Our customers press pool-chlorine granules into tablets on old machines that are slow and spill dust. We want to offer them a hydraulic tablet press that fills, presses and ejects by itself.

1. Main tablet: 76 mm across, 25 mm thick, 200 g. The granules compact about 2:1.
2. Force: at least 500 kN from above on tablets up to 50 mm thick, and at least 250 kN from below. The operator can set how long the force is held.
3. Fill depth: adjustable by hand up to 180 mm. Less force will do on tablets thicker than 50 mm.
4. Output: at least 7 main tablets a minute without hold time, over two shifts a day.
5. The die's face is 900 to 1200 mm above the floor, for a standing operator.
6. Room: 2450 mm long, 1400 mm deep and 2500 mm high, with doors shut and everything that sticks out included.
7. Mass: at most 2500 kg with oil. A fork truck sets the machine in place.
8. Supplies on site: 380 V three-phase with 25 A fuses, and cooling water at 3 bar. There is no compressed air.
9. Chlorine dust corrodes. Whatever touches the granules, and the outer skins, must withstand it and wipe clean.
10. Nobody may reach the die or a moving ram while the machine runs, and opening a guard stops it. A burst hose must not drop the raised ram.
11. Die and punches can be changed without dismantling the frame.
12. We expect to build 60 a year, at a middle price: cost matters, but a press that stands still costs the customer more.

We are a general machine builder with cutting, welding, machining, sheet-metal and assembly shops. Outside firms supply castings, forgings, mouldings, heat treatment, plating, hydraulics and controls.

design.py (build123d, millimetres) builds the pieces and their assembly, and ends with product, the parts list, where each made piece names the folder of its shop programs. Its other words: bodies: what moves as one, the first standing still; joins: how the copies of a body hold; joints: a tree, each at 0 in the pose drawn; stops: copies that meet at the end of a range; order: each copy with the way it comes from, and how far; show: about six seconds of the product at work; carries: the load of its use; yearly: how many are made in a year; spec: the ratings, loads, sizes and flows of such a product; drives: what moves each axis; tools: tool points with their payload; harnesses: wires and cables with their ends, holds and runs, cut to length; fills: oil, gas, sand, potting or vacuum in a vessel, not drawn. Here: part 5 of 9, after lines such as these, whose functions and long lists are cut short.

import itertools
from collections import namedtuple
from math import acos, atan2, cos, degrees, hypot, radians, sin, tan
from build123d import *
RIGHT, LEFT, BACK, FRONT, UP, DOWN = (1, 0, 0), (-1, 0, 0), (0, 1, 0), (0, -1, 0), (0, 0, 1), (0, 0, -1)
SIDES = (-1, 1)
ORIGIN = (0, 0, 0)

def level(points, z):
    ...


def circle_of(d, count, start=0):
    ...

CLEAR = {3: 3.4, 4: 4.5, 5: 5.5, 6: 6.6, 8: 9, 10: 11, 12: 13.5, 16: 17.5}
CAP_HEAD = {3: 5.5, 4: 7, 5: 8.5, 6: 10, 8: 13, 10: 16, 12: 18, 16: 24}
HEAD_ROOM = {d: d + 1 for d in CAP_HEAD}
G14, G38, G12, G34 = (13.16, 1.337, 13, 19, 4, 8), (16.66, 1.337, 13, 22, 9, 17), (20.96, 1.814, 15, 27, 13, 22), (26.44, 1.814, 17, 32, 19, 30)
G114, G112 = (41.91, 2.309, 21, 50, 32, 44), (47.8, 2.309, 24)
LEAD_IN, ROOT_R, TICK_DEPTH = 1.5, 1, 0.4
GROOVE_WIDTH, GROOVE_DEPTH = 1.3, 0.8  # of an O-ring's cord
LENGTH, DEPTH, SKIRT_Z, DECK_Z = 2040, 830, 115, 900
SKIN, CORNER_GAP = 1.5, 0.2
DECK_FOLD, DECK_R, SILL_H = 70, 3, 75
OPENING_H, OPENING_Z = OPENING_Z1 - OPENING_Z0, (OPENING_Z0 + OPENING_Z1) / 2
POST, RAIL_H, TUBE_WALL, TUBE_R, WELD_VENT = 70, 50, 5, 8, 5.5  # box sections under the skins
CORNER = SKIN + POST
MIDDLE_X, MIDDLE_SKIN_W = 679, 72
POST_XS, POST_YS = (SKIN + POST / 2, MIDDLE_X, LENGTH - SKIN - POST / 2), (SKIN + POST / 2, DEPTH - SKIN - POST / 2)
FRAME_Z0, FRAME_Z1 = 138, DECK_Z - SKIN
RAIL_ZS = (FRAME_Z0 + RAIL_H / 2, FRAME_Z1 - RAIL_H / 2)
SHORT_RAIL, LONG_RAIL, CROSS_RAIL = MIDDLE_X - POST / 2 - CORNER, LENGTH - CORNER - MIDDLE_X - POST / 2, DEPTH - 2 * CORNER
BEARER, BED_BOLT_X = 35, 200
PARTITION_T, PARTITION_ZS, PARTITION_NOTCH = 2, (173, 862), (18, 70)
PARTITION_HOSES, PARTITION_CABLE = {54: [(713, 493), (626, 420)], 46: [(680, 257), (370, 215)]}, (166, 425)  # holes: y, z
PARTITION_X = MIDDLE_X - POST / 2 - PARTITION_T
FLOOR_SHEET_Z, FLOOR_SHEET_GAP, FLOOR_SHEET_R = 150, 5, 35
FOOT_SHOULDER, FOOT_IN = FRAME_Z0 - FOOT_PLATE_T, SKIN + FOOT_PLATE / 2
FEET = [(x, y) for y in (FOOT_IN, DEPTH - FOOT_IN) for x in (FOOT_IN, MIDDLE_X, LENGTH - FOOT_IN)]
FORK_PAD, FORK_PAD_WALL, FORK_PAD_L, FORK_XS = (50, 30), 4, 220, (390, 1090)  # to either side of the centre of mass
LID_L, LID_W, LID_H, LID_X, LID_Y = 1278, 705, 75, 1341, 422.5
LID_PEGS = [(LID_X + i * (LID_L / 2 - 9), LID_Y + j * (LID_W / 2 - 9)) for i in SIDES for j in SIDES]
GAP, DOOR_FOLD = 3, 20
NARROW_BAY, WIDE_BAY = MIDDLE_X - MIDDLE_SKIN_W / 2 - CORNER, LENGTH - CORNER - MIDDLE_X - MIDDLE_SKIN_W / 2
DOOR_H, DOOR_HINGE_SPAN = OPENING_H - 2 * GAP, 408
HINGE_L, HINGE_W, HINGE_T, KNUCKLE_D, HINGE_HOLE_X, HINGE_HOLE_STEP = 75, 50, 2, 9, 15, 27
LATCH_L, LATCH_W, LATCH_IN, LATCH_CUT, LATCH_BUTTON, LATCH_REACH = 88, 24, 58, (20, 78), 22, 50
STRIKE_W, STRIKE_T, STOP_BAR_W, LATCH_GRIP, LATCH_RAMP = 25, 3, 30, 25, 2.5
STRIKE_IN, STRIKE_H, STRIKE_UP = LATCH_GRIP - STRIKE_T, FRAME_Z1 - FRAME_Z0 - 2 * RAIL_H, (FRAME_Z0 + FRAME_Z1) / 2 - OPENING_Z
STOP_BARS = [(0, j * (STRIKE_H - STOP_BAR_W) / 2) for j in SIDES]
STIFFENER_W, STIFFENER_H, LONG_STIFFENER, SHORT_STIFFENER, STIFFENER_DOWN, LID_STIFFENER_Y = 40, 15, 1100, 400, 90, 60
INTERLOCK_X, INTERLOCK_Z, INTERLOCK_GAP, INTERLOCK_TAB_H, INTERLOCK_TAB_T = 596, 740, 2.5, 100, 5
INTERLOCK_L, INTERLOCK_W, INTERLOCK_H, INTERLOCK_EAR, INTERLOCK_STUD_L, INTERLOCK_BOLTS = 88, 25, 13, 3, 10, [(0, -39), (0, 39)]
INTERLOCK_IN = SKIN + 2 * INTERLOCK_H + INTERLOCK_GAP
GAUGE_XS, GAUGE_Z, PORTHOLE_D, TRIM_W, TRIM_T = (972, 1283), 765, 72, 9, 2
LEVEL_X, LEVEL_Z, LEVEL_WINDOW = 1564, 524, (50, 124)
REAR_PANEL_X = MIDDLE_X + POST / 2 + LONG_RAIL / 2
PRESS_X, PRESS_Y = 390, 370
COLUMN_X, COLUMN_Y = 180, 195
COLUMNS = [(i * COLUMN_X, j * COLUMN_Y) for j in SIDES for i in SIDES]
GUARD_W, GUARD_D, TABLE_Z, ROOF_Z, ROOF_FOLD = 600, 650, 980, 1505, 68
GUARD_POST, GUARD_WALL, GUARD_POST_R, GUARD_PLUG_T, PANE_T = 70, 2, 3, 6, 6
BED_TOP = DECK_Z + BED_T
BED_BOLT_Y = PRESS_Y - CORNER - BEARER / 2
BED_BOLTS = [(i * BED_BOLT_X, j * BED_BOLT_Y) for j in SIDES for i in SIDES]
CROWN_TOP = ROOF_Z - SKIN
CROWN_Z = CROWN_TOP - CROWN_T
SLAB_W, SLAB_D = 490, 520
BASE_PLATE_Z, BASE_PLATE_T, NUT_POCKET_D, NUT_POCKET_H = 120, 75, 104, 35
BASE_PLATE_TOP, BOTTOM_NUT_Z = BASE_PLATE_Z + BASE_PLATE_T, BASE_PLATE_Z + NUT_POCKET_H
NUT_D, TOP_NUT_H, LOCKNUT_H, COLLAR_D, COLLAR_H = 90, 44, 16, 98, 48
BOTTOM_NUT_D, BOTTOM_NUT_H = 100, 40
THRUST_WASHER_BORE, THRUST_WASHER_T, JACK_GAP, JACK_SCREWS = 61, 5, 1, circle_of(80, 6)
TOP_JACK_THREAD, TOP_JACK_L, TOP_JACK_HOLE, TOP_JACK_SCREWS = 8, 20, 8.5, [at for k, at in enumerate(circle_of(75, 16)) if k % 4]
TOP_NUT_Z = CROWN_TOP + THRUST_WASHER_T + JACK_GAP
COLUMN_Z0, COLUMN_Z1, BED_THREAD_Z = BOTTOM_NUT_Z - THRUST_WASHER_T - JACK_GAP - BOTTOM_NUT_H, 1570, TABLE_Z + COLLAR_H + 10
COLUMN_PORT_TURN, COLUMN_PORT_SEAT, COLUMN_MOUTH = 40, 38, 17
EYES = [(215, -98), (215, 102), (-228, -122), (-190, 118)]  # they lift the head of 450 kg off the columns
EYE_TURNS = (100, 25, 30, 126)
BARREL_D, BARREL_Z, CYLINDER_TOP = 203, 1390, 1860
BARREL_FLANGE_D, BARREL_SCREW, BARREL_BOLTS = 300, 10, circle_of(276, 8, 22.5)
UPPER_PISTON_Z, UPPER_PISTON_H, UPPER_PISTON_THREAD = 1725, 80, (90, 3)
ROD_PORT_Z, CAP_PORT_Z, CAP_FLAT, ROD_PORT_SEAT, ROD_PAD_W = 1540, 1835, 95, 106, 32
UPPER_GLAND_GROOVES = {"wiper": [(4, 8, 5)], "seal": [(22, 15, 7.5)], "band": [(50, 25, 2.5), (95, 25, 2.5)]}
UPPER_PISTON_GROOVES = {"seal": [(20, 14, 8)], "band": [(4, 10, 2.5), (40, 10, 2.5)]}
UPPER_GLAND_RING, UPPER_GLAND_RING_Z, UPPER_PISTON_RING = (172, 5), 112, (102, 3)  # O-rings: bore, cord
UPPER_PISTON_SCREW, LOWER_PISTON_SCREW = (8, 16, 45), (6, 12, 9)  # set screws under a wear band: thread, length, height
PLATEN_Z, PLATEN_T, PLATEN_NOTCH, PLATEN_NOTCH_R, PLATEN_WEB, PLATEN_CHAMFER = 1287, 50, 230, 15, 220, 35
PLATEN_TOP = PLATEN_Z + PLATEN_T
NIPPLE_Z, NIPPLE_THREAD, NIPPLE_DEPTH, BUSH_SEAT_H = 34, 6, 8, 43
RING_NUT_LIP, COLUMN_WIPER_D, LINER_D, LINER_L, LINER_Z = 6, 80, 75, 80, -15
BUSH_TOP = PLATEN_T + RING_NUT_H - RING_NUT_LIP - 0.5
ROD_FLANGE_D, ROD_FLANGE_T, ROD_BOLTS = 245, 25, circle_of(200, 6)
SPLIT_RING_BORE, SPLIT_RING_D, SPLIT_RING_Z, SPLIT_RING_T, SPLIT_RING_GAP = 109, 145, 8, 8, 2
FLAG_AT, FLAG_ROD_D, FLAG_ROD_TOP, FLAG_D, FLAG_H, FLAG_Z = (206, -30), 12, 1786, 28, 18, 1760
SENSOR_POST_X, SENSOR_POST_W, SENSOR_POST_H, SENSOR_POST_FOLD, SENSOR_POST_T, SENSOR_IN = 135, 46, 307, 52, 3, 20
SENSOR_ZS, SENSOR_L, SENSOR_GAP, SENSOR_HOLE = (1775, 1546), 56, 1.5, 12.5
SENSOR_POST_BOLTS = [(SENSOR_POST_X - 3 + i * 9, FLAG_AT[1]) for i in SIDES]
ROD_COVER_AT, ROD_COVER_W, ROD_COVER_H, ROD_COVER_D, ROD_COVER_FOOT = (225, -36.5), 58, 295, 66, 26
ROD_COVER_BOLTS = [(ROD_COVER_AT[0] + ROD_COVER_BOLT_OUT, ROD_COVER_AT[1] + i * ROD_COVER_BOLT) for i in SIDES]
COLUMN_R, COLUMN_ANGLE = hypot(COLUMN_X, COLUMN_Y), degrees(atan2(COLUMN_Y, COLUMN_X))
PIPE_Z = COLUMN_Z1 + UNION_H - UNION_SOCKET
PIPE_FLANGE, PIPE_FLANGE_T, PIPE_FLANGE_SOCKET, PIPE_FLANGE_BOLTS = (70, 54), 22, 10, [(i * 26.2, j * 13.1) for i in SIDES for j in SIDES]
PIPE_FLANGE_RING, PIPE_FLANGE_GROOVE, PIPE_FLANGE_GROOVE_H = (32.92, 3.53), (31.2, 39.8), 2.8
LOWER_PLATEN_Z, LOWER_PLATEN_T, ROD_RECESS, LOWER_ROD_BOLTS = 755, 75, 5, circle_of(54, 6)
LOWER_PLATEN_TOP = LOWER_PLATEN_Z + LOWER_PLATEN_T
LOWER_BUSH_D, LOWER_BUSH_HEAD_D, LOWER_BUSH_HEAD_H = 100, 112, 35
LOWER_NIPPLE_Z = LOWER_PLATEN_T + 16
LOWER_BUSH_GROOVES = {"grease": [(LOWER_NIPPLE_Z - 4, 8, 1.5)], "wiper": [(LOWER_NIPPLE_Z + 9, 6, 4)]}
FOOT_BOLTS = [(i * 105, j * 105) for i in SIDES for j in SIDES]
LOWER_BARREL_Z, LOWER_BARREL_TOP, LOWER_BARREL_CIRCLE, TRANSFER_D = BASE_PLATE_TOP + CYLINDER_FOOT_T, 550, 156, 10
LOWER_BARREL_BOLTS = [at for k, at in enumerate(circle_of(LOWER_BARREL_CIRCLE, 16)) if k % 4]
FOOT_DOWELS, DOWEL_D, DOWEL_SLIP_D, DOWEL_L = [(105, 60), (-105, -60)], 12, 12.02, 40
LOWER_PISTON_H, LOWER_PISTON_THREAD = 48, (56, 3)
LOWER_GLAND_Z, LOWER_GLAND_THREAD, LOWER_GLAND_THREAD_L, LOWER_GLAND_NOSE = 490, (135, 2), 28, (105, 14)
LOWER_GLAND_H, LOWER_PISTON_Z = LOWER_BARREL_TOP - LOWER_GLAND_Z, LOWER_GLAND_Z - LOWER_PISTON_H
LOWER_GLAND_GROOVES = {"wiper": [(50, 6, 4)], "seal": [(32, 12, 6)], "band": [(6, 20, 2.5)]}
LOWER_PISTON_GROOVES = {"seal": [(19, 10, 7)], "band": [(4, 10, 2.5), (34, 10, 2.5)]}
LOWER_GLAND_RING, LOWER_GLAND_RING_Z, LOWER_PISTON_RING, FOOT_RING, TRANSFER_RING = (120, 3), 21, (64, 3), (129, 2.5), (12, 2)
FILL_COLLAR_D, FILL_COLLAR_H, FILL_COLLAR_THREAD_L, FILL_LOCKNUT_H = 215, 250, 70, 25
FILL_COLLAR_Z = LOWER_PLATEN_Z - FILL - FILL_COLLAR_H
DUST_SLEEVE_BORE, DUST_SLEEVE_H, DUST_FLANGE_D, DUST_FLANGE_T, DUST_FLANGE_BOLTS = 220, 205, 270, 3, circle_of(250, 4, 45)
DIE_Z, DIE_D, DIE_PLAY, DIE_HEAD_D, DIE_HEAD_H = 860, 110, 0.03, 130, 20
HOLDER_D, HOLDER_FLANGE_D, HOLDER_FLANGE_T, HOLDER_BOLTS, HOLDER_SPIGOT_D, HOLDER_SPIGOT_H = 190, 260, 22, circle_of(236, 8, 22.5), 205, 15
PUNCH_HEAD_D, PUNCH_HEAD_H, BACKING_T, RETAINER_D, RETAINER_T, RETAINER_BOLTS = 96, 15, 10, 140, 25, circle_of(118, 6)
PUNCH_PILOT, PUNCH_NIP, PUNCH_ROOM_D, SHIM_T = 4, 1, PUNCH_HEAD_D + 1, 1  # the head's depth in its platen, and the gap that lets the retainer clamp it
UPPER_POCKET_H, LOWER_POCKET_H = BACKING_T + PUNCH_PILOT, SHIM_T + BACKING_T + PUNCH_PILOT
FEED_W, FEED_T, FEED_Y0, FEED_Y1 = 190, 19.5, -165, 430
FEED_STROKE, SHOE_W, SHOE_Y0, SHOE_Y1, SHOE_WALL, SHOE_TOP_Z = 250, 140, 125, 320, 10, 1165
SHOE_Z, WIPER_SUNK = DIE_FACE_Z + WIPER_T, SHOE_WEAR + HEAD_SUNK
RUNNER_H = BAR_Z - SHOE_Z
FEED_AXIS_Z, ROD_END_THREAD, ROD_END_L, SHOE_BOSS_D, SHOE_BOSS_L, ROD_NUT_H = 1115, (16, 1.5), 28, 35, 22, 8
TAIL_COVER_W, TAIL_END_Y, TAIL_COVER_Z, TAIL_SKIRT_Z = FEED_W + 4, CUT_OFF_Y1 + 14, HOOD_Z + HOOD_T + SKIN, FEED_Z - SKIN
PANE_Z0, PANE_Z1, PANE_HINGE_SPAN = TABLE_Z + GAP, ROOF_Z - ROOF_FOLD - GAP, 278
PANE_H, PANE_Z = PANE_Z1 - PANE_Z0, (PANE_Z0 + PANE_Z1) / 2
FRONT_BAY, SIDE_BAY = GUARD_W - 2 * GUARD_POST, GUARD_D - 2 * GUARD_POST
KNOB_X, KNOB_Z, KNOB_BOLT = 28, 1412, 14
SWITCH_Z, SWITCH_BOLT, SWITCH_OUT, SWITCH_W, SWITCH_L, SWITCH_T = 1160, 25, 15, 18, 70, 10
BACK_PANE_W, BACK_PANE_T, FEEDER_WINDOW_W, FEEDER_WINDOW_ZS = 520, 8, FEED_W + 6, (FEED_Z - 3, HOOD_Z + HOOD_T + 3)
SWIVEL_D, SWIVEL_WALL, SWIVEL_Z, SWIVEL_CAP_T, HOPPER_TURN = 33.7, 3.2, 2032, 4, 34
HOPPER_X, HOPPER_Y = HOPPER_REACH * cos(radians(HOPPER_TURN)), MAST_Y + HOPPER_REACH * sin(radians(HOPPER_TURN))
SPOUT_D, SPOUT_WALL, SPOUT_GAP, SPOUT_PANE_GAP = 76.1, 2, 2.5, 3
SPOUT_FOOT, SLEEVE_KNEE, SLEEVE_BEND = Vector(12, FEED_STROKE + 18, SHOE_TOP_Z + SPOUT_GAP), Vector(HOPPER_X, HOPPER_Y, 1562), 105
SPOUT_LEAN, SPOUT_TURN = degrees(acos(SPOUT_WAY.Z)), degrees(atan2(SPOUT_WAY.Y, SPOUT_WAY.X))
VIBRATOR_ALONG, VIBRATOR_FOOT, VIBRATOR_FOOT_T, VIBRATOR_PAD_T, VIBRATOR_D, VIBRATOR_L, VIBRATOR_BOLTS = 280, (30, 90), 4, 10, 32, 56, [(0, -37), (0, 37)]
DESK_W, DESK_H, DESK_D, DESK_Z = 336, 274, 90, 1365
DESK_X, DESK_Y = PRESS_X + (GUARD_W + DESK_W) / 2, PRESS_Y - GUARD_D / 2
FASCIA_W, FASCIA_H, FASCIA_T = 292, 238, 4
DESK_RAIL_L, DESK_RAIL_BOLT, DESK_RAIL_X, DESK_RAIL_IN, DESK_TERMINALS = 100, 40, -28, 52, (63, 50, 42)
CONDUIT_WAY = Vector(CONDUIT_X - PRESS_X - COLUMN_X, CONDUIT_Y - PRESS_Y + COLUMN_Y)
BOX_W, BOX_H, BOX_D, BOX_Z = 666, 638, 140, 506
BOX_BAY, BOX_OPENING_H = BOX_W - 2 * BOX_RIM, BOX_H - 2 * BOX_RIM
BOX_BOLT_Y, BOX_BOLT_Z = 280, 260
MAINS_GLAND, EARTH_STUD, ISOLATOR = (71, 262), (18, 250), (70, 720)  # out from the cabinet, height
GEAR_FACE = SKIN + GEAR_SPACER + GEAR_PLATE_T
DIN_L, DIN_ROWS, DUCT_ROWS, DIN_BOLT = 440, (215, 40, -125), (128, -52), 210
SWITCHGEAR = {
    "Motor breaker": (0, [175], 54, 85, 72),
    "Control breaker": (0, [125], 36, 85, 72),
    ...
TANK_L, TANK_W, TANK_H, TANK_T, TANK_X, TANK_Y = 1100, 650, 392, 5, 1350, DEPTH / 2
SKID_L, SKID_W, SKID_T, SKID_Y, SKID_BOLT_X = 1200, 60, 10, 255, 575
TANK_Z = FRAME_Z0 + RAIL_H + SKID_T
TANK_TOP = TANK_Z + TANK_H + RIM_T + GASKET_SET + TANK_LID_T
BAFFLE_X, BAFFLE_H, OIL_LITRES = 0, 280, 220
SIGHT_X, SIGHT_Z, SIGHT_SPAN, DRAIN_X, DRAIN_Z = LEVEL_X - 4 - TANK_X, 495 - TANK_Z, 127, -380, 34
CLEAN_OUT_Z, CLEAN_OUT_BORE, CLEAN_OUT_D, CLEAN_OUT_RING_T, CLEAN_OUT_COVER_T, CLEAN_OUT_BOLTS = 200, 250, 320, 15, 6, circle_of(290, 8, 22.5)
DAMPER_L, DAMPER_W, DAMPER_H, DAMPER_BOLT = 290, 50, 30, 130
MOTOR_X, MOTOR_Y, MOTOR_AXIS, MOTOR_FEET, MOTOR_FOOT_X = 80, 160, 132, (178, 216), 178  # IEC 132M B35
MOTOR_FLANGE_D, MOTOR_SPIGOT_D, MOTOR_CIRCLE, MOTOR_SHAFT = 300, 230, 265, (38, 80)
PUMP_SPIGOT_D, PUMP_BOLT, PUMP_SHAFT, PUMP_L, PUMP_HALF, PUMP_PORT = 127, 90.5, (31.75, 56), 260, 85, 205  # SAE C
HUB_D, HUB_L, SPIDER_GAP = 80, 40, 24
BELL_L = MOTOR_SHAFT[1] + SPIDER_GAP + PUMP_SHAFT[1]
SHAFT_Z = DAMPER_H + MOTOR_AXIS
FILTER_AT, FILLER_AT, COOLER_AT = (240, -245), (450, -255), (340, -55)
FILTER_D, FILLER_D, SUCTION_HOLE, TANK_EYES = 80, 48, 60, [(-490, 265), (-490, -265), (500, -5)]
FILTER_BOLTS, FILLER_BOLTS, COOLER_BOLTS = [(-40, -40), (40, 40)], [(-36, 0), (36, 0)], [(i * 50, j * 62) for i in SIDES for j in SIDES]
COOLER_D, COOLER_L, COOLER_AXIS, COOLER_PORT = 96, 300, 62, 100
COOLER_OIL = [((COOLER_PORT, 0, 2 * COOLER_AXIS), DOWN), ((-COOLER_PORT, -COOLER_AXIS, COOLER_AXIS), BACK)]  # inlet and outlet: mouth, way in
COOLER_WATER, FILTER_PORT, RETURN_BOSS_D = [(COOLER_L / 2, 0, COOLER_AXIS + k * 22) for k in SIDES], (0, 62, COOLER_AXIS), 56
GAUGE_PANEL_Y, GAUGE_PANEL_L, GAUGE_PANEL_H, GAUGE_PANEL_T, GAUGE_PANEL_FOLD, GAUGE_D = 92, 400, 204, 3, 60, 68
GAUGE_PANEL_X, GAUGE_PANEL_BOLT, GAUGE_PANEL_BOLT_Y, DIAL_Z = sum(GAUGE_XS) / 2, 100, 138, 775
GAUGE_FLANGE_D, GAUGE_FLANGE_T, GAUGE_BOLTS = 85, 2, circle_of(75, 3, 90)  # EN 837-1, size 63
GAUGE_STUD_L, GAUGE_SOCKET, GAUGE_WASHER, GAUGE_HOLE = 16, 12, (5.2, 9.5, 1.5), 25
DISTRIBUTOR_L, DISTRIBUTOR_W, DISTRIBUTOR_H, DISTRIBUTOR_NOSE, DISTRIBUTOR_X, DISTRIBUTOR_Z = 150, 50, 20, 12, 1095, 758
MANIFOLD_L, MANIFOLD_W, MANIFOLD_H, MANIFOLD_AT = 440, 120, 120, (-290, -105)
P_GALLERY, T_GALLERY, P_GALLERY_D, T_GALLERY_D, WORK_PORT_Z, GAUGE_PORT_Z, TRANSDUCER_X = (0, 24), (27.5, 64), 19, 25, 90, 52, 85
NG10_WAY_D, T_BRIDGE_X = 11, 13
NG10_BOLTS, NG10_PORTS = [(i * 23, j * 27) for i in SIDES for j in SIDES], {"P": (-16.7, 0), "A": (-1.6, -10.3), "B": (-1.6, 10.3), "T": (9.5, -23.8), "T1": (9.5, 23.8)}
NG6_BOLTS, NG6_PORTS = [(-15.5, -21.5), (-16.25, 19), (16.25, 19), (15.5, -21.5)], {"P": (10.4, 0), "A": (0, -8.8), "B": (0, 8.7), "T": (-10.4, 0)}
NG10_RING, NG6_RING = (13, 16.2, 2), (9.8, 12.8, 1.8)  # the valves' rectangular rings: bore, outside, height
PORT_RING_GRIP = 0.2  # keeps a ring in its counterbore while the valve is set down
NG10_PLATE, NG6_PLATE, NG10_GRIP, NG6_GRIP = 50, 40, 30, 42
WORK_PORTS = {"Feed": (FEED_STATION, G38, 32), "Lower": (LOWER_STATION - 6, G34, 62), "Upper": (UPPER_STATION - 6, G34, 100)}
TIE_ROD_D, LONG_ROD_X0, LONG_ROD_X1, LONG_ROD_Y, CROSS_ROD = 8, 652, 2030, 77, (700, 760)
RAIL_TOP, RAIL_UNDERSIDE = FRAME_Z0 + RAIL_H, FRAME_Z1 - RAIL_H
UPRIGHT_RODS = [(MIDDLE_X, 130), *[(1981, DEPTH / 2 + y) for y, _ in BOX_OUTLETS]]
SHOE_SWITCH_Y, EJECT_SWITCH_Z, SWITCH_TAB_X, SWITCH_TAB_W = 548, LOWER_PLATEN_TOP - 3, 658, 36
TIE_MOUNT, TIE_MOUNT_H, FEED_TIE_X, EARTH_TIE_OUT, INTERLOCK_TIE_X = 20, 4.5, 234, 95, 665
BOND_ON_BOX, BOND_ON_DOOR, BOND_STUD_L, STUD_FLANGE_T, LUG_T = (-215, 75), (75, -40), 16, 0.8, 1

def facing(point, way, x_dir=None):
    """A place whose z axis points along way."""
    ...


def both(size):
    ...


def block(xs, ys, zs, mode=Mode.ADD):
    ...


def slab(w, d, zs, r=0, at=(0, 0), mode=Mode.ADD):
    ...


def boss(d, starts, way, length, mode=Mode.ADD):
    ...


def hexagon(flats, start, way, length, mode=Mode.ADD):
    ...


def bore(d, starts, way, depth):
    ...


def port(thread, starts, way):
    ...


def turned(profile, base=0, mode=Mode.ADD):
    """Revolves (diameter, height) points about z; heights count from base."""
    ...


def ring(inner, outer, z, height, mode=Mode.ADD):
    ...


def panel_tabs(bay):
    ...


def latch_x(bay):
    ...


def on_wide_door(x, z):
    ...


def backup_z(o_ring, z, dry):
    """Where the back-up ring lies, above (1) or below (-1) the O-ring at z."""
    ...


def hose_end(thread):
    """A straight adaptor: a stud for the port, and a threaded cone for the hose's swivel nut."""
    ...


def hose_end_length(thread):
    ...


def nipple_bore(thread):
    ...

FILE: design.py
def strainer():
    with BuildPart() as part:
        turned([(0, -140), (86, -140), (86, 0), (62, 0), (62, 22), (G112[0], 22), (G112[0], 0), (40, 0), (40, -3), (83, -3), (83, -137), (0, -137)])
        for x, y in circle_of(86, 6)[:3]:
            bore(28, [(x, y, z) for z in (-30, -70, -110)], (-x, -y, 0), 86)
    return part.part


VALVE_FACES = {10: (NG10_BOLTS, 6, NG10_PORTS, NG10_WAY_D, NG10_RING), 6: (NG6_BOLTS, 5, NG6_PORTS, 7, NG6_RING)}


def valve_face(size, high, depth):
    bolts, screw, ports, d, (_, ring_d, ring_h) = VALVE_FACES[size]
    bore(CLEAR[screw], level(bolts, 0), UP, high)
    bore(d, level(ports.values(), 0), UP, depth)
    bore(ring_d - PORT_RING_GRIP, level(ports.values(), 0), UP, GROOVE_DEPTH * ring_h)


def solenoid_valve(size, coils=SIDES):
    w, l, high, coil, reach, grip = (70, 104, 80, 62, 96, NG10_GRIP) if size == 10 else (46, 70, 50, 44, 68, NG6_GRIP)
    bolts, screw, *_ = VALVE_FACES[size]
    with BuildPart() as part:
        slab(w, l, (0, high), 3)
        for side in coils:
            boss(coil, [(0, side * l / 2, high / 2)], (0, side, 0), reach - 16)
            boss(coil / 2, [(0, side * l / 2, high / 2)], (0, side, 0), reach)
            slab(30, 30, (high / 2, (high + coil) / 2 + 32), 3, (0, side * (l / 2 + 24)))
        valve_face(size, high, 12)
        bore(CAP_HEAD[screw] + 1, level(bolts, grip), UP, high)
    return part.part


def sandwich_valve(size, adjusters=()):
    w, l, high = (70, 120, NG10_PLATE) if size == 10 else (46, 90, NG6_PLATE)
    with BuildPart() as part:
        slab(w, l, (0, high), 2)
        for side in adjusters:
            hexagon(24, (0, side * l / 2, high / 2), (0, side, 0), 26)
            boss(12, [(0, side * l / 2, high / 2)], (0, side, 0), 52)
        valve_face(size, high, high)
    return part.part


def return_filter():
    with BuildPart() as part:
        turned([(0, -320), (44, -320), (44, -250), (FILTER_D, -240), (FILTER_D, 0), (FILTER_D + 8, 0), (FILTER_D + 8, 96), (70, 106), (0, 106)])
        with BuildSketch():
            SlotOverall(134, 26, rotation=45)
        extrude(amount=10)
        boss(RETURN_BOSS_D, [FILTER_PORT], FRONT, FILTER_PORT[1])
        hexagon(24, (0, 0, 106), UP, 12)
        bore(CLEAR[8], level(FILTER_BOLTS, 0), UP, 10)
        bore(38, [(0, 0, -320)], UP, 405)
        port(G114, [FILTER_PORT], FRONT)
        bore(G114[4], [FILTER_PORT], FRONT, FILTER_PORT[1])
    return part.part


def filler_breather():
    with BuildPart() as part:
        turned([(0, -80), (FILLER_D, -80), (FILLER_D, 0), (84, 0), (84, 3), (46, 3), (46, 22), (60, 22), (60, 52), (50, 58), (0, 58)])
        bore(CLEAR[5], level(FILLER_BOLTS, 0), UP, 3)
    return part.part


def oil_cooler():
    with BuildPart() as part:
        boss(COOLER_D, [(-COOLER_L / 2, 0, COOLER_AXIS)], RIGHT, COOLER_L)
        for side in SIDES:
            boss(COOLER_D + 16, [(side * COOLER_L / 2, 0, COOLER_AXIS)], (-side, 0, 0), 24)
            slab(30, 148, (0, 4), at=(side * COOLER_BOLTS[-1][0], 0))
            slab(30, 60, (0, 30), at=(side * COOLER_BOLTS[-1][0], 0))
        for mouth, way in COOLER_OIL:
            boss(RETURN_BOSS_D, [mouth], way, 30)
            bore(G114[4], [mouth], way, 40)
            port(G114, [mouth], way)
        bore(CLEAR[8], level(COOLER_BOLTS, 0), UP, 4)
        bore(COOLER_D - 20, [(-COOLER_PORT - 15, 0, COOLER_AXIS)], RIGHT, 2 * COOLER_PORT + 30)
        port(G12, COOLER_WATER, LEFT)
    return part.part


def water_bulkhead():
    """Its G1/2 stud stands out through the panel; the hose is screwed on inside."""
    with BuildPart() as part:
        add(hose_end(G12))
        ring(nipple_bore(G12), G12[0], -26, 26)
    return part.part


def pressure_gauge():
    """A tick for every 20 bar, and a long one for every 100."""
    with BuildPart() as part:
        turned([(0, -GAUGE_STUD_L), (G14[0], -GAUGE_STUD_L), (G14[0], 0), (GAUGE_FLANGE_D, 0), (GAUGE_FLANGE_D, GAUGE_FLANGE_T), (GAUGE_D - 6, GAUGE_FLANGE_T), (GAUGE_D - 6, 22), (GAUGE_D, 22),
                (GAUGE_D, 28), (GAUGE_D - 4, 30), (GAUGE_D - 8, 30), (GAUGE_D - 8, 27), (0, 27)])
        bore(CLEAR[3], level(GAUGE_BOLTS, 0), UP, GAUGE_FLANGE_T)
        bore(G14[4], [ORIGIN], DOWN, GAUGE_STUD_L)
        with BuildSketch(Plane.XY.offset(27)):
            for count, length in ((21, 3), (5, 6)):
                with PolarLocations(28 - length / 2, count, -45, 270, endpoint=True):
                    Rectangle(length, 0.6)
        extrude(amount=-TICK_DEPTH, mode=Mode.SUBTRACT)
        boss(6, [(0, 0, 27)], UP, 2)
        with Locations(Rot(0, 0, 135)):
            block(both(1.5), (-8, 24), (28, 28.6))
    return part.part


def gauge_coupling():
    """It draws the end of the gauge's stud onto a copper washer, and stays clear of the panel."""
    with BuildPart() as part:
        hexagon(G14[3], ORIGIN, UP, 18)
        boss(G14[5] + 4, [ORIGIN], UP, hose_end_length(G14))
        bore(G14[0], [ORIGIN], UP, GAUGE_SOCKET)
        bore(G14[4], [ORIGIN], UP, 40)
    return part.part


def level_gauge():
    """The thermometer's ticks stand right of the tube, the marks of the highest and the lowest level left of it."""
    with BuildPart() as part:
        slab(40, SIGHT_SPAN + 36, (0, 18), 8)
        slab(24, SIGHT_SPAN - 28, (8, 18), 3, mode=Mode.SUBTRACT)
        boss(16, [(0, 10 - SIGHT_SPAN / 2, 9)], BACK, SIGHT_SPAN - 20)
        with BuildSketch(Plane.XY.offset(8)):
            for x, step, count in ((10, 8, 11), (-10, 72, 2)):
                with Locations((x, 0)), GridLocations(0, step, 1, count):
                    Rectangle(3, 0.8)
        extrude(amount=-TICK_DEPTH, mode=Mode.SUBTRACT)
        bore(10.2, [(0, k * SIGHT_SPAN / 2, 0) for k in SIDES], UP, 18)
    return part.part


def damping_rail():
    with BuildPart() as part:
        slab(DAMPER_L, DAMPER_W, (0, 8))
        slab(DAMPER_L - 66, DAMPER_W, (0, DAMPER_H))
        bore(CLEAR[10], [(i * DAMPER_BOLT, 0, 0) for i in SIDES], UP, 8)
        bore(10, [(i * MOTOR_FEET[0] / 2, 0, DAMPER_H) for i in SIDES], DOWN, 18)
    return part.part


# ---- Where everything stands

FLIP = Rot(180, 0, 0)
WORLD = Location()
PRESS, LID = Pos(PRESS_X, PRESS_Y, 0), Pos(LID_X, LID_Y, DECK_Z + LID_H) * FLIP
TANK, TANK_LID = Pos(TANK_X, TANK_Y, TANK_Z), Pos(TANK_X, TANK_Y, TANK_TOP)
MANIFOLD = TANK_LID * Pos(*MANIFOLD_AT)
MOTOR = TANK_LID * facing((MOTOR_X, MOTOR_Y, SHAFT_Z), LEFT, FRONT)
PUMP = MOTOR * Pos(0, 0, BELL_L)
COOLER, FILTER = TANK_LID * Pos(*COOLER_AT), TANK_LID * Pos(*FILTER_AT)
SIGHT, DRAIN, CLEAN_OUT = (TANK * facing((x, -TANK_W / 2, z), FRONT, RIGHT) for x, z in ((SIGHT_X, SIGHT_Z), (DRAIN_X, DRAIN_Z), (BAFFLE_X, CLEAN_OUT_Z)))
DESK = facing((DESK_X, DESK_Y, DESK_Z), BACK, RIGHT)
FASCIA = DESK * Pos(0, 0, -FASCIA_T)
DESK_RAIL = DESK * facing((DESK_RAIL_X, DESK_H / 2 - SKIN, DESK_RAIL_IN), FRONT, RIGHT)
DISTRIBUTOR = facing((DISTRIBUTOR_X, GAUGE_PANEL_Y + GAUGE_PANEL_T, DISTRIBUTOR_Z), BACK, RIGHT)
GAUGES = [facing((x, GAUGE_PANEL_Y, DIAL_Z), FRONT, RIGHT) for x in GAUGE_XS]
CABLE_HEAD = PRESS * facing((*COLUMNS[1], COLUMN_Z1), UP, CONDUIT_WAY)
BOX = facing((LENGTH, DEPTH / 2, BOX_Z), RIGHT, BACK)
BOX_FRONT_Y = (DEPTH - BOX_W) / 2
MAIN_SWITCH = facing((LENGTH + ISOLATOR[0], BOX_FRONT_Y + BOX_W, ISOLATOR[1]), FRONT, RIGHT)
MAINS_INLET, EARTH = (facing((LENGTH + out, BOX_FRONT_Y, z), FRONT, RIGHT) for out, z in (MAINS_GLAND, EARTH_STUD))
END_PANEL, REAR_PANEL = facing((0, DEPTH / 2, OPENING_Z), RIGHT, BACK), facing((REAR_PANEL_X, DEPTH, OPENING_Z), FRONT, RIGHT)
HOPPER = PRESS * Pos(HOPPER_X, HOPPER_Y) * Rot(0, 0, HOPPER_TURN)
FEED_CYLINDER = PRESS * facing((0, FEED_Y1, FEED_AXIS_Z), FRONT, RIGHT)
BACK_PANE = PRESS * facing((0, GUARD_D / 2 + BACK_PANE_T, 0), FRONT, RIGHT)
SPOUT = PRESS * Pos(SPOUT_FOOT) * Rot(0, 0, SPOUT_TURN) * Rot(0, SPOUT_LEAN, 0)
VIBRATOR = SPOUT * facing((SPOUT_D / 2 + VIBRATOR_PAD_T, 0, VIBRATOR_ALONG), RIGHT, BACK)
RETURN_PLANE, PRESSURE_PLANE = PRESS * Rot(0, 0, COLUMN_ANGLE), PRESS * Rot(0, 0, 180 - COLUMN_ANGLE)
CAP_PORT = PRESSURE_PLANE * facing((CAP_FLAT, 0, CAP_PORT_Z), RIGHT, BACK)
OIL_COLUMNS = [PRESS * Pos(*at) * Rot(0, 0, COLUMN_PORT_TURN) for at in COLUMNS[2:]]
LOWER_BUSHES = [PRESS * Pos(x, y, LOWER_PLATEN_Z) * Rot(0, 0, 180 * (x > 0)) for x, y in COLUMNS]
RUNNERS = [PRESS * facing((i * SHOE_W / 2, (SHOE_Y0 + SHOE_Y1) / 2, SHOE_Z + RUNNER_H / 2), (i, 0, 0), BACK) for i in SIDES]
# Position switches (ram up, ram down, shoe back, tablet out): the face that each senses, how far off its sheet stands, and that sheet's thickness
SENSORS = [
    *[(PRESS * facing((FLAG_AT[0] - d / 2, FLAG_AT[1], z), LEFT), FLAG_AT[0] - SENSOR_POST_X - (d + SENSOR_POST_W) / 2, SENSOR_POST_T) for d, z in zip((FLAG_D, FLAG_ROD_D), SENSOR_ZS)],
    (PRESS * Pos(0, SHOE_SWITCH_Y, SHOE_TOP_Z), TAIL_COVER_Z - SKIN - SHOE_TOP_Z, SKIN),
    (PRESS * facing((SLAB_W / 2, 0, EJECT_SWITCH_Z), RIGHT), SWITCH_TAB_X - PRESS_X - SLAB_W / 2, SENSOR_POST_T),
]
LEAD_Y = PRESS_Y - SIDE_BAY / 2 - SWITCH_OUT
HUBS = [MOTOR * Pos(0, 0, MOTOR_SHAFT[1] - HUB_L), PUMP * Pos(0, 0, HUB_L - PUMP_SHAFT[1]) * Rot(0, 180, 0)]

# Doors: x runs from the hinge line to the free edge, z inward
DOORS = {
    "press door": (facing((CORNER + GAP / 2, 0, OPENING_Z), BACK, RIGHT), NARROW_BAY),
    "rear door": (facing((CORNER + GAP / 2, DEPTH, OPENING_Z), FRONT, RIGHT), NARROW_BAY),
    "tank door": (facing((LENGTH - CORNER - GAP / 2, 0, OPENING_Z), BACK, LEFT), WIDE_BAY),
    "box door": (BOX * facing(((BOX_BAY - GAP) / 2, 0, BOX_D), DOWN, LEFT), BOX_BAY),
}
PANES = {
    "front left guard": PRESS * facing(((GAP - FRONT_BAY) / 2, -GUARD_D / 2, PANE_Z), BACK, RIGHT),
    "front right guard": PRESS * facing(((FRONT_BAY - GAP) / 2, -GUARD_D / 2, PANE_Z), BACK, LEFT),
    "left guard": PRESS * facing((-GUARD_W / 2, (SIDE_BAY - GAP) / 2, PANE_Z), RIGHT, FRONT),
    "right guard": PRESS * facing((GUARD_W / 2, (SIDE_BAY - GAP) / 2, PANE_Z), LEFT, FRONT),
}
DOOR_PLACES = [place for place, _ in DOORS.values()]
# The middles of the frame's three bays behind the doors, and their widths
BAYS = [(Pos(0, 0, STRIKE_UP) * place * Pos((width - GAP) / 2, 0, STRIKE_IN), width) for place, width in zip(DOOR_PLACES, (SHORT_RAIL, SHORT_RAIL, LONG_RAIL))]
PANE_PLACES = [facing((place * Pos(0, 0, PANE_T / 2)).position, place.x_axis.direction.cross(Vector(UP)), place.x_axis.direction) for place in PANES.values()]
LATCHES = [place * Pos(latch_x(bay), 0) for place, bay in DOORS.values()]
LATCH_AXES = [place * Pos(0, -LATCH_BUTTON) for place in LATCHES]
INTERLOCKS = [facing((INTERLOCK_X, y, INTERLOCK_Z), way, RIGHT) for y, way in ((0, BACK), (DEPTH, FRONT))]
HINGES = [place * Pos(0, i * span / 2) for places, span in ((DOOR_PLACES, DOOR_HINGE_SPAN), (PANES.values(), PANE_HINGE_SPAN)) for place in places for i in SIDES]
KNOBS = [PRESS * facing((i * KNOB_X, -GUARD_D / 2, KNOB_Z), FRONT, RIGHT) for i in SIDES]
SWITCHES, MAGNETS = ([PRESS * facing((i * GUARD_W / 2, j * SWITCH_OUT - SIDE_BAY / 2, SWITCH_Z), (i, 0, 0), BACK) for i in SIDES] for j in SIDES)
BONDS = [BOX * facing((BOX_W / 2 - SKIN, *BOND_ON_BOX), LEFT, BACK), DOOR_PLACES[3] * facing((*BOND_ON_DOOR, SKIN), UP, FRONT)]
# Cable tie mounts: the copy that each is stuck on, and its place
TIE_MOUNTS = {
    "roof": ("Crown cover-1", facing((392, 222, ROOF_Z), UP, BACK)),
    **{f"crown {k + 1}": ("Crown-1", facing((x, LEAD_Y, CROWN_Z), DOWN, RIGHT)) for k, x in enumerate((260, 530, 595))},
    "tail": ("Tail cover-1", facing((440, 830, TAIL_COVER_Z), UP, FRONT)),
    "pane": ("Back pane-1", PRESS * facing((160, GUARD_D / 2 + BACK_PANE_T, 1110), BACK, RIGHT)),
    "guard": ("Rear right post-1", PRESS * facing((GUARD_W / 2 - TIE_MOUNT, GUARD_D / 2, 1000), BACK, DOWN)),
    "deck": ("Deck-1", facing((MIDDLE_X, 780, DECK_Z), UP, BACK)),
    "skin": ("Middle skin-2", facing((MIDDLE_X, DEPTH, 815), BACK, DOWN)),
    "front post": ("Frame post-1", facing((INTERLOCK_TIE_X, CORNER, 775), BACK, (1, 0, 1))),
    "back post": ("Frame post-2", facing((INTERLOCK_TIE_X, DEPTH - CORNER, INTERLOCK_Z), FRONT, RIGHT)),
    **{f"gauges {k + 1}": ("Gauge panel-1", DISTRIBUTOR * Pos(x, -42)) for k, x in enumerate((-140, -65))},
    "gauges 3": ("Gauge panel-1", DISTRIBUTOR * Pos(150, -24) * Rot(0, 0, -42)),
    **{f"feed {k + 1}": ("Gear plate-1", BOX * facing((FEED_TIE_X, up, GEAR_FACE), UP, FRONT)) for k, up in enumerate((75, 0))},
    **{f"earth {k + 1}": ("Electrical box-1", BOX * facing((along, SKIN - BOX_H / 2, EARTH_TIE_OUT), BACK, RIGHT)) for k, along in enumerate((-200, -60, 80))},
}


def over(frames, points=((0, 0),), z=0, turn=WORLD):
    """A place at each point of the plane z, in one frame or in each of several."""
    return [frame * Pos(x, y, z) * turn for frame in (frames if isinstance(frames, list) else [frames]) for x, y in points]


def on_axis(z, turn=WORLD):
    return over(PRESS, z=z, turn=turn)


def in_grooves(table, kind, base):
    return [PRESS * Pos(0, 0, base + z) for z, _, _ in table[kind]]


def on_rod_thread(thread, screw, base):
    _, length, z = screw
    return [PRESS * facing((0, thread[0] / 2 + length, base + z), BACK)]


def hinge_screws(hinges, side, z, turn=WORLD):
    return over(hinges, [(side * HINGE_HOLE_X, k * HINGE_HOLE_STEP) for k in (-1, 0, 1)], z, turn)


def station(x, z, points=((0, 0),)):
    return over(MANIFOLD * Pos(x, 0), points, MANIFOLD_H + z)


def port_rings(size, step, stacks):
    """stacks: each station, and how many valves stand on it."""
    _, _, ports, _, (*_, ring_h) = VALVE_FACES[size]
    return [place for x, count in stacks for k in range(count) for place in station(x, k * step - (1 - GROOVE_DEPTH) * ring_h / 2, ports.values())]


def work_ports(name):
    return [MANIFOLD * facing((WORK_PORTS[name][0], j * MANIFOLD_W / 2, WORK_PORT_Z), (0, j, 0), LEFT) for j in SIDES]


def on_rail(name):
    row, along = SWITCHGEAR[name][:2]
    return over(BOX, [(x, DIN_ROWS[row]) for x in along], GEAR_FACE)


def placed(name, piece):
    return [place * piece for place in PLACES[name]]


PLACES = {
    # Base frame and skins
    "Foot plate": over(WORLD, FEET, FOOT_SHOULDER),
    "Frame post": over(WORLD, [(MIDDLE_X, POST_YS[0]), (MIDDLE_X, POST_YS[1]), (POST_XS[2], POST_YS[1])], FRAME_Z0),
    "Left hinge post": [Pos(POST_XS[0], POST_YS[0], FRAME_Z0)],
    "Right hinge post": [Pos(POST_XS[2], POST_YS[0], FRAME_Z0), Pos(POST_XS[0], POST_YS[1], FRAME_Z0) * Rot(0, 0, 180)],
    "Short rail": [facing((CORNER, y, z), RIGHT, BACK) for z in RAIL_ZS for y in POST_YS],
    "Long rail": [facing((MIDDLE_X + POST / 2, y, z), RIGHT, BACK) for z in RAIL_ZS for y in POST_YS],
    "Cross rail": [facing((x, CORNER, z), BACK, LEFT) for z in RAIL_ZS for x in POST_XS],
    "Tank bearer": [facing((TANK_X + i * SKID_BOLT_X, CORNER, RAIL_ZS[0]), BACK, LEFT) for i in SIDES],
    "Fork pad": [facing((x - FORK_PAD_L / 2, y, FRAME_Z0 - FORK_PAD[1] / 2), RIGHT, BACK) for x in FORK_XS for y in POST_YS],
    "Bed bearer": [Pos(CORNER, PRESS_Y + j * BED_BOLT_Y, FRAME_Z1 - BEARER) for j in SIDES],
    "Box bar": [Pos(LENGTH - SKIN, DEPTH / 2 + j * BOX_BOLT_Y, FRAME_Z0 + RAIL_H) for j in SIDES],
    "Long cable rod": [facing((LONG_ROD_X0, LONG_ROD_Y, RAIL_UNDERSIDE - TIE_ROD_D / 2), RIGHT)],
    "Cross cable rod": [facing((CROSS_ROD[0], CORNER, CROSS_ROD[1]), BACK)],
    "Upright cable rod": over(WORLD, UPRIGHT_RODS, RAIL_TOP),
    "Switch tab": [facing((SWITCH_TAB_X, PRESS_Y, EJECT_SWITCH_Z), RIGHT, BACK)],
    "Interlock tab": over(INTERLOCKS, z=INTERLOCK_IN),
    "Partition": [facing((PARTITION_X, 0, 0), RIGHT, BACK)],
    "Partition grommet": [facing((PARTITION_X + PARTITION_T, *PARTITION_CABLE), LEFT)],
    "Floor sheet": [Pos(0, 0, FLOOR_SHEET_Z)],
    "Door strike": [place * Pos(i * (width - STRIKE_W) / 2, 0) for place, width in BAYS for i in SIDES],
    "Short stop bar": over([place for place, _ in BAYS[:2]], STOP_BARS),
    "Long stop bar": over(BAYS[2][0], STOP_BARS),
    "Panel tab": over(END_PANEL, panel_tabs(CROSS_RAIL), SKIN) + over(REAR_PANEL, panel_tabs(LONG_RAIL), SKIN),
    "Foot": over(WORLD, FEET[:3]) + over(WORLD, FEET[3:], turn=Rot(0, 0, 180)),
    "Corner skin": [facing((LENGTH, DEPTH, OPENING_Z - SILL_H / 2), FRONT, LEFT)],
    "Left hinge skin": [facing((0, 0, OPENING_Z - SILL_H / 2), BACK, RIGHT)],
    "Right hinge skin": [facing((LENGTH, 0, OPENING_Z - SILL_H / 2), BACK, LEFT), facing((0, DEPTH, OPENING_Z - SILL_H / 2), FRONT, RIGHT)],
    "Middle skin": [facing((MIDDLE_X, y, OPENING_Z), BACK, RIGHT) for y in (0, DEPTH - SKIN)],
    "Long sill": [facing((LENGTH / 2, y, SKIRT_Z + SILL_H / 2), BACK, RIGHT) for y in (0, DEPTH - SKIN)],
    "End sill": [facing((0, DEPTH / 2, SKIRT_Z + SILL_H / 2), RIGHT, BACK)],
    "End sheet": over(BOX, z=-SKIN),
    "Deck": [Pos(LENGTH / 2, DEPTH / 2, DECK_Z) * FLIP],
    "Lid peg": over(WORLD, LID_PEGS, DECK_Z),
    "Lid": [LID],
    "End panel": [END_PANEL],
    "Rear panel": [REAR_PANEL],
    "Panel screw": over(END_PANEL, panel_tabs(CROSS_RAIL), 0, FLIP) + over(REAR_PANEL, panel_tabs(LONG_RAIL), 0, FLIP),
    # Doors
    "Narrow door": DOOR_PLACES[:2],
    "Wide door": DOOR_PLACES[2:3],
    "Box door": DOOR_PLACES[3:],
    "Long stiffener": [Pos(0, 0, -STIFFENER_DOWN) * place for place in (DOOR_PLACES[2] * Pos((WIDE_BAY - GAP) / 2, 0, SKIN), REAR_PANEL * Pos(0, 0, SKIN))] + over(LID, [(0, j * LID_STIFFENER_Y) for j in SIDES], SKIN),
    "Short stiffener": over(DOOR_PLACES[:2], [((NARROW_BAY - GAP) / 2, 0)], SKIN) + over(END_PANEL, z=SKIN, turn=Rot(0, 0, 90)),
    "Narrow door seal": over(DOOR_PLACES[:2], z=STRIKE_IN),
    "Wide door seal": over(DOOR_PLACES[2], z=STRIKE_IN),
    "Box door seal": over(DOOR_PLACES[3], z=LATCH_GRIP - SKIN),
    "Gauge trim": over(DOOR_PLACES[2], [on_wide_door(x, GAUGE_Z) for x in GAUGE_XS], -TRIM_T),
    "Level trim": over(DOOR_PLACES[2], [on_wide_door(LEVEL_X, LEVEL_Z)], -TRIM_T),
    "Hinge leaf": HINGES,
    "Hinge flap": HINGES,
    "Leaf screw": hinge_screws(HINGES, -1, -HINGE_T, FLIP),
    "Flap screw": hinge_screws(HINGES, 1, -HINGE_T, FLIP),
    "Flap nut": hinge_screws(HINGES[:8], 1, SKIN) + hinge_screws(HINGES[8:], 1, PANE_T),
    "Rim nut": hinge_screws(HINGES[6:8], -1, SKIN),
    "Latch body": LATCHES,
    "Latch spindle": LATCH_AXES,
    "Latch tongue": over(LATCH_AXES, z=LATCH_GRIP),
    "Tongue screw": over(LATCH_AXES, z=LATCH_GRIP + 3),
    "Interlock switch": over(INTERLOCKS, z=INTERLOCK_IN, turn=FLIP),
    "Interlock screw": over(INTERLOCKS, INTERLOCK_BOLTS, INTERLOCK_IN - INTERLOCK_EAR, FLIP),
    "Interlock stud": over(INTERLOCKS, INTERLOCK_BOLTS, SKIN),
    "Interlock magnet": over(INTERLOCKS, z=SKIN),
    "Interlock nut": over(INTERLOCKS, INTERLOCK_BOLTS, SKIN + INTERLOCK_EAR),
    # Press frame
    "Base plate": on_axis(BASE_PLATE_Z),
    "Plain column": over(PRESS, COLUMNS[:1], COLUMN_Z0),
    "Cable column": over(PRESS, COLUMNS[1:2], COLUMN_Z0),
    "Oil column": over(OIL_COLUMNS, z=COLUMN_Z0),
    "Bottom nut": over(PRESS, COLUMNS, COLUMN_Z0 + BOTTOM_NUT_H, FLIP),
    "Thrust washer": over(PRESS, COLUMNS, BOTTOM_NUT_Z, FLIP),
    "Jack screw": over(over(PRESS, COLUMNS), JACK_SCREWS, COLUMN_Z0 + JACK_GAP, FLIP),
    "Bed": on_axis(DECK_Z),
    "Bed screw": over(PRESS, BED_BOLTS, FRAME_Z1 - BEARER, FLIP),
    "Bed collar": over(PRESS, COLUMNS, TABLE_Z),
    "Crown": on_axis(CROWN_Z),
    "Top washer": over(PRESS, COLUMNS, CROWN_TOP),
    "Top nut": over(PRESS, COLUMNS, TOP_NUT_Z),

    "Top jack screw": over(over(PRESS, COLUMNS), TOP_JACK_SCREWS, TOP_NUT_Z - JACK_GAP + TOP_JACK_L),
    "Top locknut": over(PRESS, COLUMNS, TOP_NUT_Z + TOP_NUT_H, Rot(0, 0, 35)),
    "Crown eye": [PRESS * Pos(*at, ROOF_Z) * Rot(0, 0, turn) for at, turn in zip(EYES, EYE_TURNS)],
    # Upper cylinder, platen and punch
    "Upper barrel": over(PRESSURE_PLANE, z=BARREL_Z),
    "Barrel flange": on_axis(BARREL_Z),
    "Barrel screw": over(PRESS, BARREL_BOLTS, BARREL_Z + HEAD_ROOM[BARREL_SCREW], FLIP),
    "Upper gland": on_axis(BARREL_Z),
    "Upper gland ring": on_axis(BARREL_Z + UPPER_GLAND_RING_Z),
    "Upper backup ring": on_axis(BARREL_Z + backup_z(UPPER_GLAND_RING, UPPER_GLAND_RING_Z, -1)),
    "Upper wiper": in_grooves(UPPER_GLAND_GROOVES, "wiper", BARREL_Z),
    "Upper rod seal": in_grooves(UPPER_GLAND_GROOVES, "seal", BARREL_Z),
    "Upper rod band": in_grooves(UPPER_GLAND_GROOVES, "band", BARREL_Z),
    "Upper rod": on_axis(PLATEN_TOP),
    "Upper piston": on_axis(UPPER_PISTON_Z),
    "Upper piston ring": on_axis(UPPER_PISTON_Z + 0.4 * UPPER_PISTON_RING[1]),
    "Upper piston screw": on_rod_thread(UPPER_PISTON_THREAD, UPPER_PISTON_SCREW, UPPER_PISTON_Z),
    "Upper piston seal": in_grooves(UPPER_PISTON_GROOVES, "seal", UPPER_PISTON_Z),
    "Upper piston band": in_grooves(UPPER_PISTON_GROOVES, "band", UPPER_PISTON_Z),
    "Split ring": [PRESS * Pos(0, 0, PLATEN_TOP + SPLIT_RING_Z) * Rot(0, 0, turn) for turn in (0, 180)],
    "Rod flange": on_axis(PLATEN_TOP),
    "Rod flange screw": over(PRESS, ROD_BOLTS, PLATEN_Z + HEAD_ROOM[16], FLIP),
    "Upper platen": on_axis(PLATEN_Z),
    "Upper bush": over(PRESS, COLUMNS, PLATEN_Z),
    "Bush liner": over(PRESS, COLUMNS, PLATEN_Z + LINER_Z),
    "Ring nut": over(PRESS, COLUMNS, PLATEN_TOP, Rot(0, 0, 12)),
    "Column wiper": over(PRESS, COLUMNS, PLATEN_Z + BUSH_TOP),
    "Platen nipple": [PRESS * facing((i * COLUMN_X, j * SLAB_D / 2, PLATEN_Z + NIPPLE_Z), (0, j, 0)) for j in SIDES for i in SIDES],
    "Backing plate": on_axis(PLATEN_Z + PUNCH_PILOT) + on_axis(LOWER_PLATEN_TOP - PUNCH_PILOT - BACKING_T),
    "Upper punch": on_axis(PLATEN_Z + PUNCH_PILOT, FLIP),
    "Punch retainer": on_axis(PLATEN_Z - PUNCH_NIP, FLIP) + on_axis(LOWER_PLATEN_TOP + PUNCH_NIP),
    "Upper retainer screw": over(PRESS, RETAINER_BOLTS, PLATEN_Z - PUNCH_NIP - RETAINER_T + HEAD_ROOM[8], FLIP),
    "Flag rod": over(PRESS, [FLAG_AT], PLATEN_TOP),
    "Flag rod nut": over(PRESS, [FLAG_AT], PLATEN_TOP),
    "Flag": over(PRESS, [FLAG_AT], FLAG_Z),
    "Flag screw": [PRESS * facing((FLAG_AT[0], FLAG_AT[1] + FLAG_ROD_D / 2 + 8, FLAG_Z + FLAG_H / 2), BACK)],
    "Rod cover": [PRESS * facing((*ROD_COVER_AT, ROOF_Z), LEFT, FRONT)],
    "Rod cover screw": over(PRESS, ROD_COVER_BOLTS, ROOF_Z + SKIN),
    "Sensor post": [PRESS * facing((SENSOR_POST_X, FLAG_AT[1] + SENSOR_IN, ROOF_Z), FRONT, RIGHT)],
    "Sensor post screw": over(PRESS, SENSOR_POST_BOLTS, ROOF_Z + SENSOR_POST_T),
    "Position switch": [place * Pos(0, 0, SENSOR_GAP) for place, _, _ in SENSORS],
    "Switch nut": [place * nut for place, off, t in SENSORS for nut in (Pos(0, 0, off) * FLIP, Pos(0, 0, off + t))],
    "Pipe union": over(PRESS, COLUMNS[2:], COLUMN_Z1),
    "Counterbalance valve": [RETURN_PLANE * facing((ROD_PORT_SEAT, 0, ROD_PORT_Z), RIGHT, BACK)],
    "Return pipe": [RETURN_PLANE * Pos(COLUMN_R, 0, PIPE_Z)],
    "Pressure pipe": [PRESSURE_PLANE * Pos(COLUMN_R, 0, PIPE_Z)],
    "Pipe flange": [CAP_PORT],
    "Pipe flange ring": over(CAP_PORT, z=PIPE_FLANGE_GROOVE_H / 2),
    "Pipe flange screw": over(CAP_PORT, PIPE_FLANGE_BOLTS, PIPE_FLANGE_T),
    # Lower cylinder, fill stop, platen and punch
    "Cylinder foot": on_axis(BASE_PLATE_TOP),
    "Foot screw": over(PRESS, FOOT_BOLTS, LOWER_BARREL_Z),
    "Foot dowel": over(PRESS, FOOT_DOWELS, BASE_PLATE_TOP - 0.6 * DOWEL_L),
    "Foot ring": on_axis(LOWER_BARREL_Z - 0.4 * FOOT_RING[1]),
    "Transfer ring": over(PRESS, [(LOWER_BARREL_CIRCLE / 2, 0)], LOWER_BARREL_Z - 0.4 * TRANSFER_RING[1]),
    "Lower barrel": on_axis(LOWER_BARREL_Z),
    "Lower barrel screw": over(PRESS, LOWER_BARREL_BOLTS, BASE_PLATE_TOP + HEAD_ROOM[12], FLIP),
    "Lower gland": on_axis(LOWER_GLAND_Z),
    "Lower gland ring": on_axis(LOWER_GLAND_Z + LOWER_GLAND_RING_Z),
    "Lower backup ring": on_axis(LOWER_GLAND_Z + backup_z(LOWER_GLAND_RING, LOWER_GLAND_RING_Z, 1)),
    "Lower wiper": in_grooves(LOWER_GLAND_GROOVES, "wiper", LOWER_GLAND_Z),
    "Lower rod seal": in_grooves(LOWER_GLAND_GROOVES, "seal", LOWER_GLAND_Z),
    "Lower rod band": in_grooves(LOWER_GLAND_GROOVES, "band", LOWER_GLAND_Z),
    "Lower rod": on_axis(LOWER_GLAND_Z),
    "Lower piston": on_axis(LOWER_PISTON_Z),
    "Lower piston ring": on_axis(LOWER_GLAND_Z - 0.4 * LOWER_PISTON_RING[1]),
    "Lower piston screw": on_rod_thread(LOWER_PISTON_THREAD, LOWER_PISTON_SCREW, LOWER_PISTON_Z),
    "Lower piston seal": in_grooves(LOWER_PISTON_GROOVES, "seal", LOWER_PISTON_Z),
    "Lower piston band": in_grooves(LOWER_PISTON_GROOVES, "band", LOWER_PISTON_Z),
    "Fill collar": on_axis(FILL_COLLAR_Z),
    "Fill locknut": on_axis(FILL_COLLAR_Z - FILL_LOCKNUT_H),
    "Lower platen": on_axis(LOWER_PLATEN_Z),
    "Dust flange": on_axis(LOWER_PLATEN_Z - DUST_FLANGE_T),
    "Dust sleeve": on_axis(LOWER_PLATEN_Z - DUST_SLEEVE_H),
    "Dust flange screw": over(PRESS, DUST_FLANGE_BOLTS, LOWER_PLATEN_Z - DUST_FLANGE_T, FLIP),
    "Lower bush": LOWER_BUSHES,
    "Bush wiper": over(LOWER_BUSHES, z=LOWER_BUSH_GROOVES["wiper"][0][0]),
    "Bush nipple": [place * facing((LOWER_BUSH_HEAD_D / 2, 0, LOWER_NIPPLE_Z), RIGHT) for place in LOWER_BUSHES],
    "Lower rod screw": over(PRESS, LOWER_ROD_BOLTS, LOWER_PLATEN_TOP - LOWER_POCKET_H - HEAD_ROOM[12]),
    "Punch shim": on_axis(LOWER_PLATEN_TOP - LOWER_POCKET_H),
    "Lower punch": on_axis(LOWER_PLATEN_TOP - PUNCH_PILOT),
    "Lower retainer screw": over(PRESS, RETAINER_BOLTS, LOWER_PLATEN_TOP + PUNCH_NIP + RETAINER_T - HEAD_ROOM[8]),
    # Die and feeder
    "Die holder": on_axis(BED_TOP),
    "Holder screw": over(PRESS, HOLDER_BOLTS, BED_TOP + HOLDER_FLANGE_T),
    "Die": on_axis(DIE_Z),
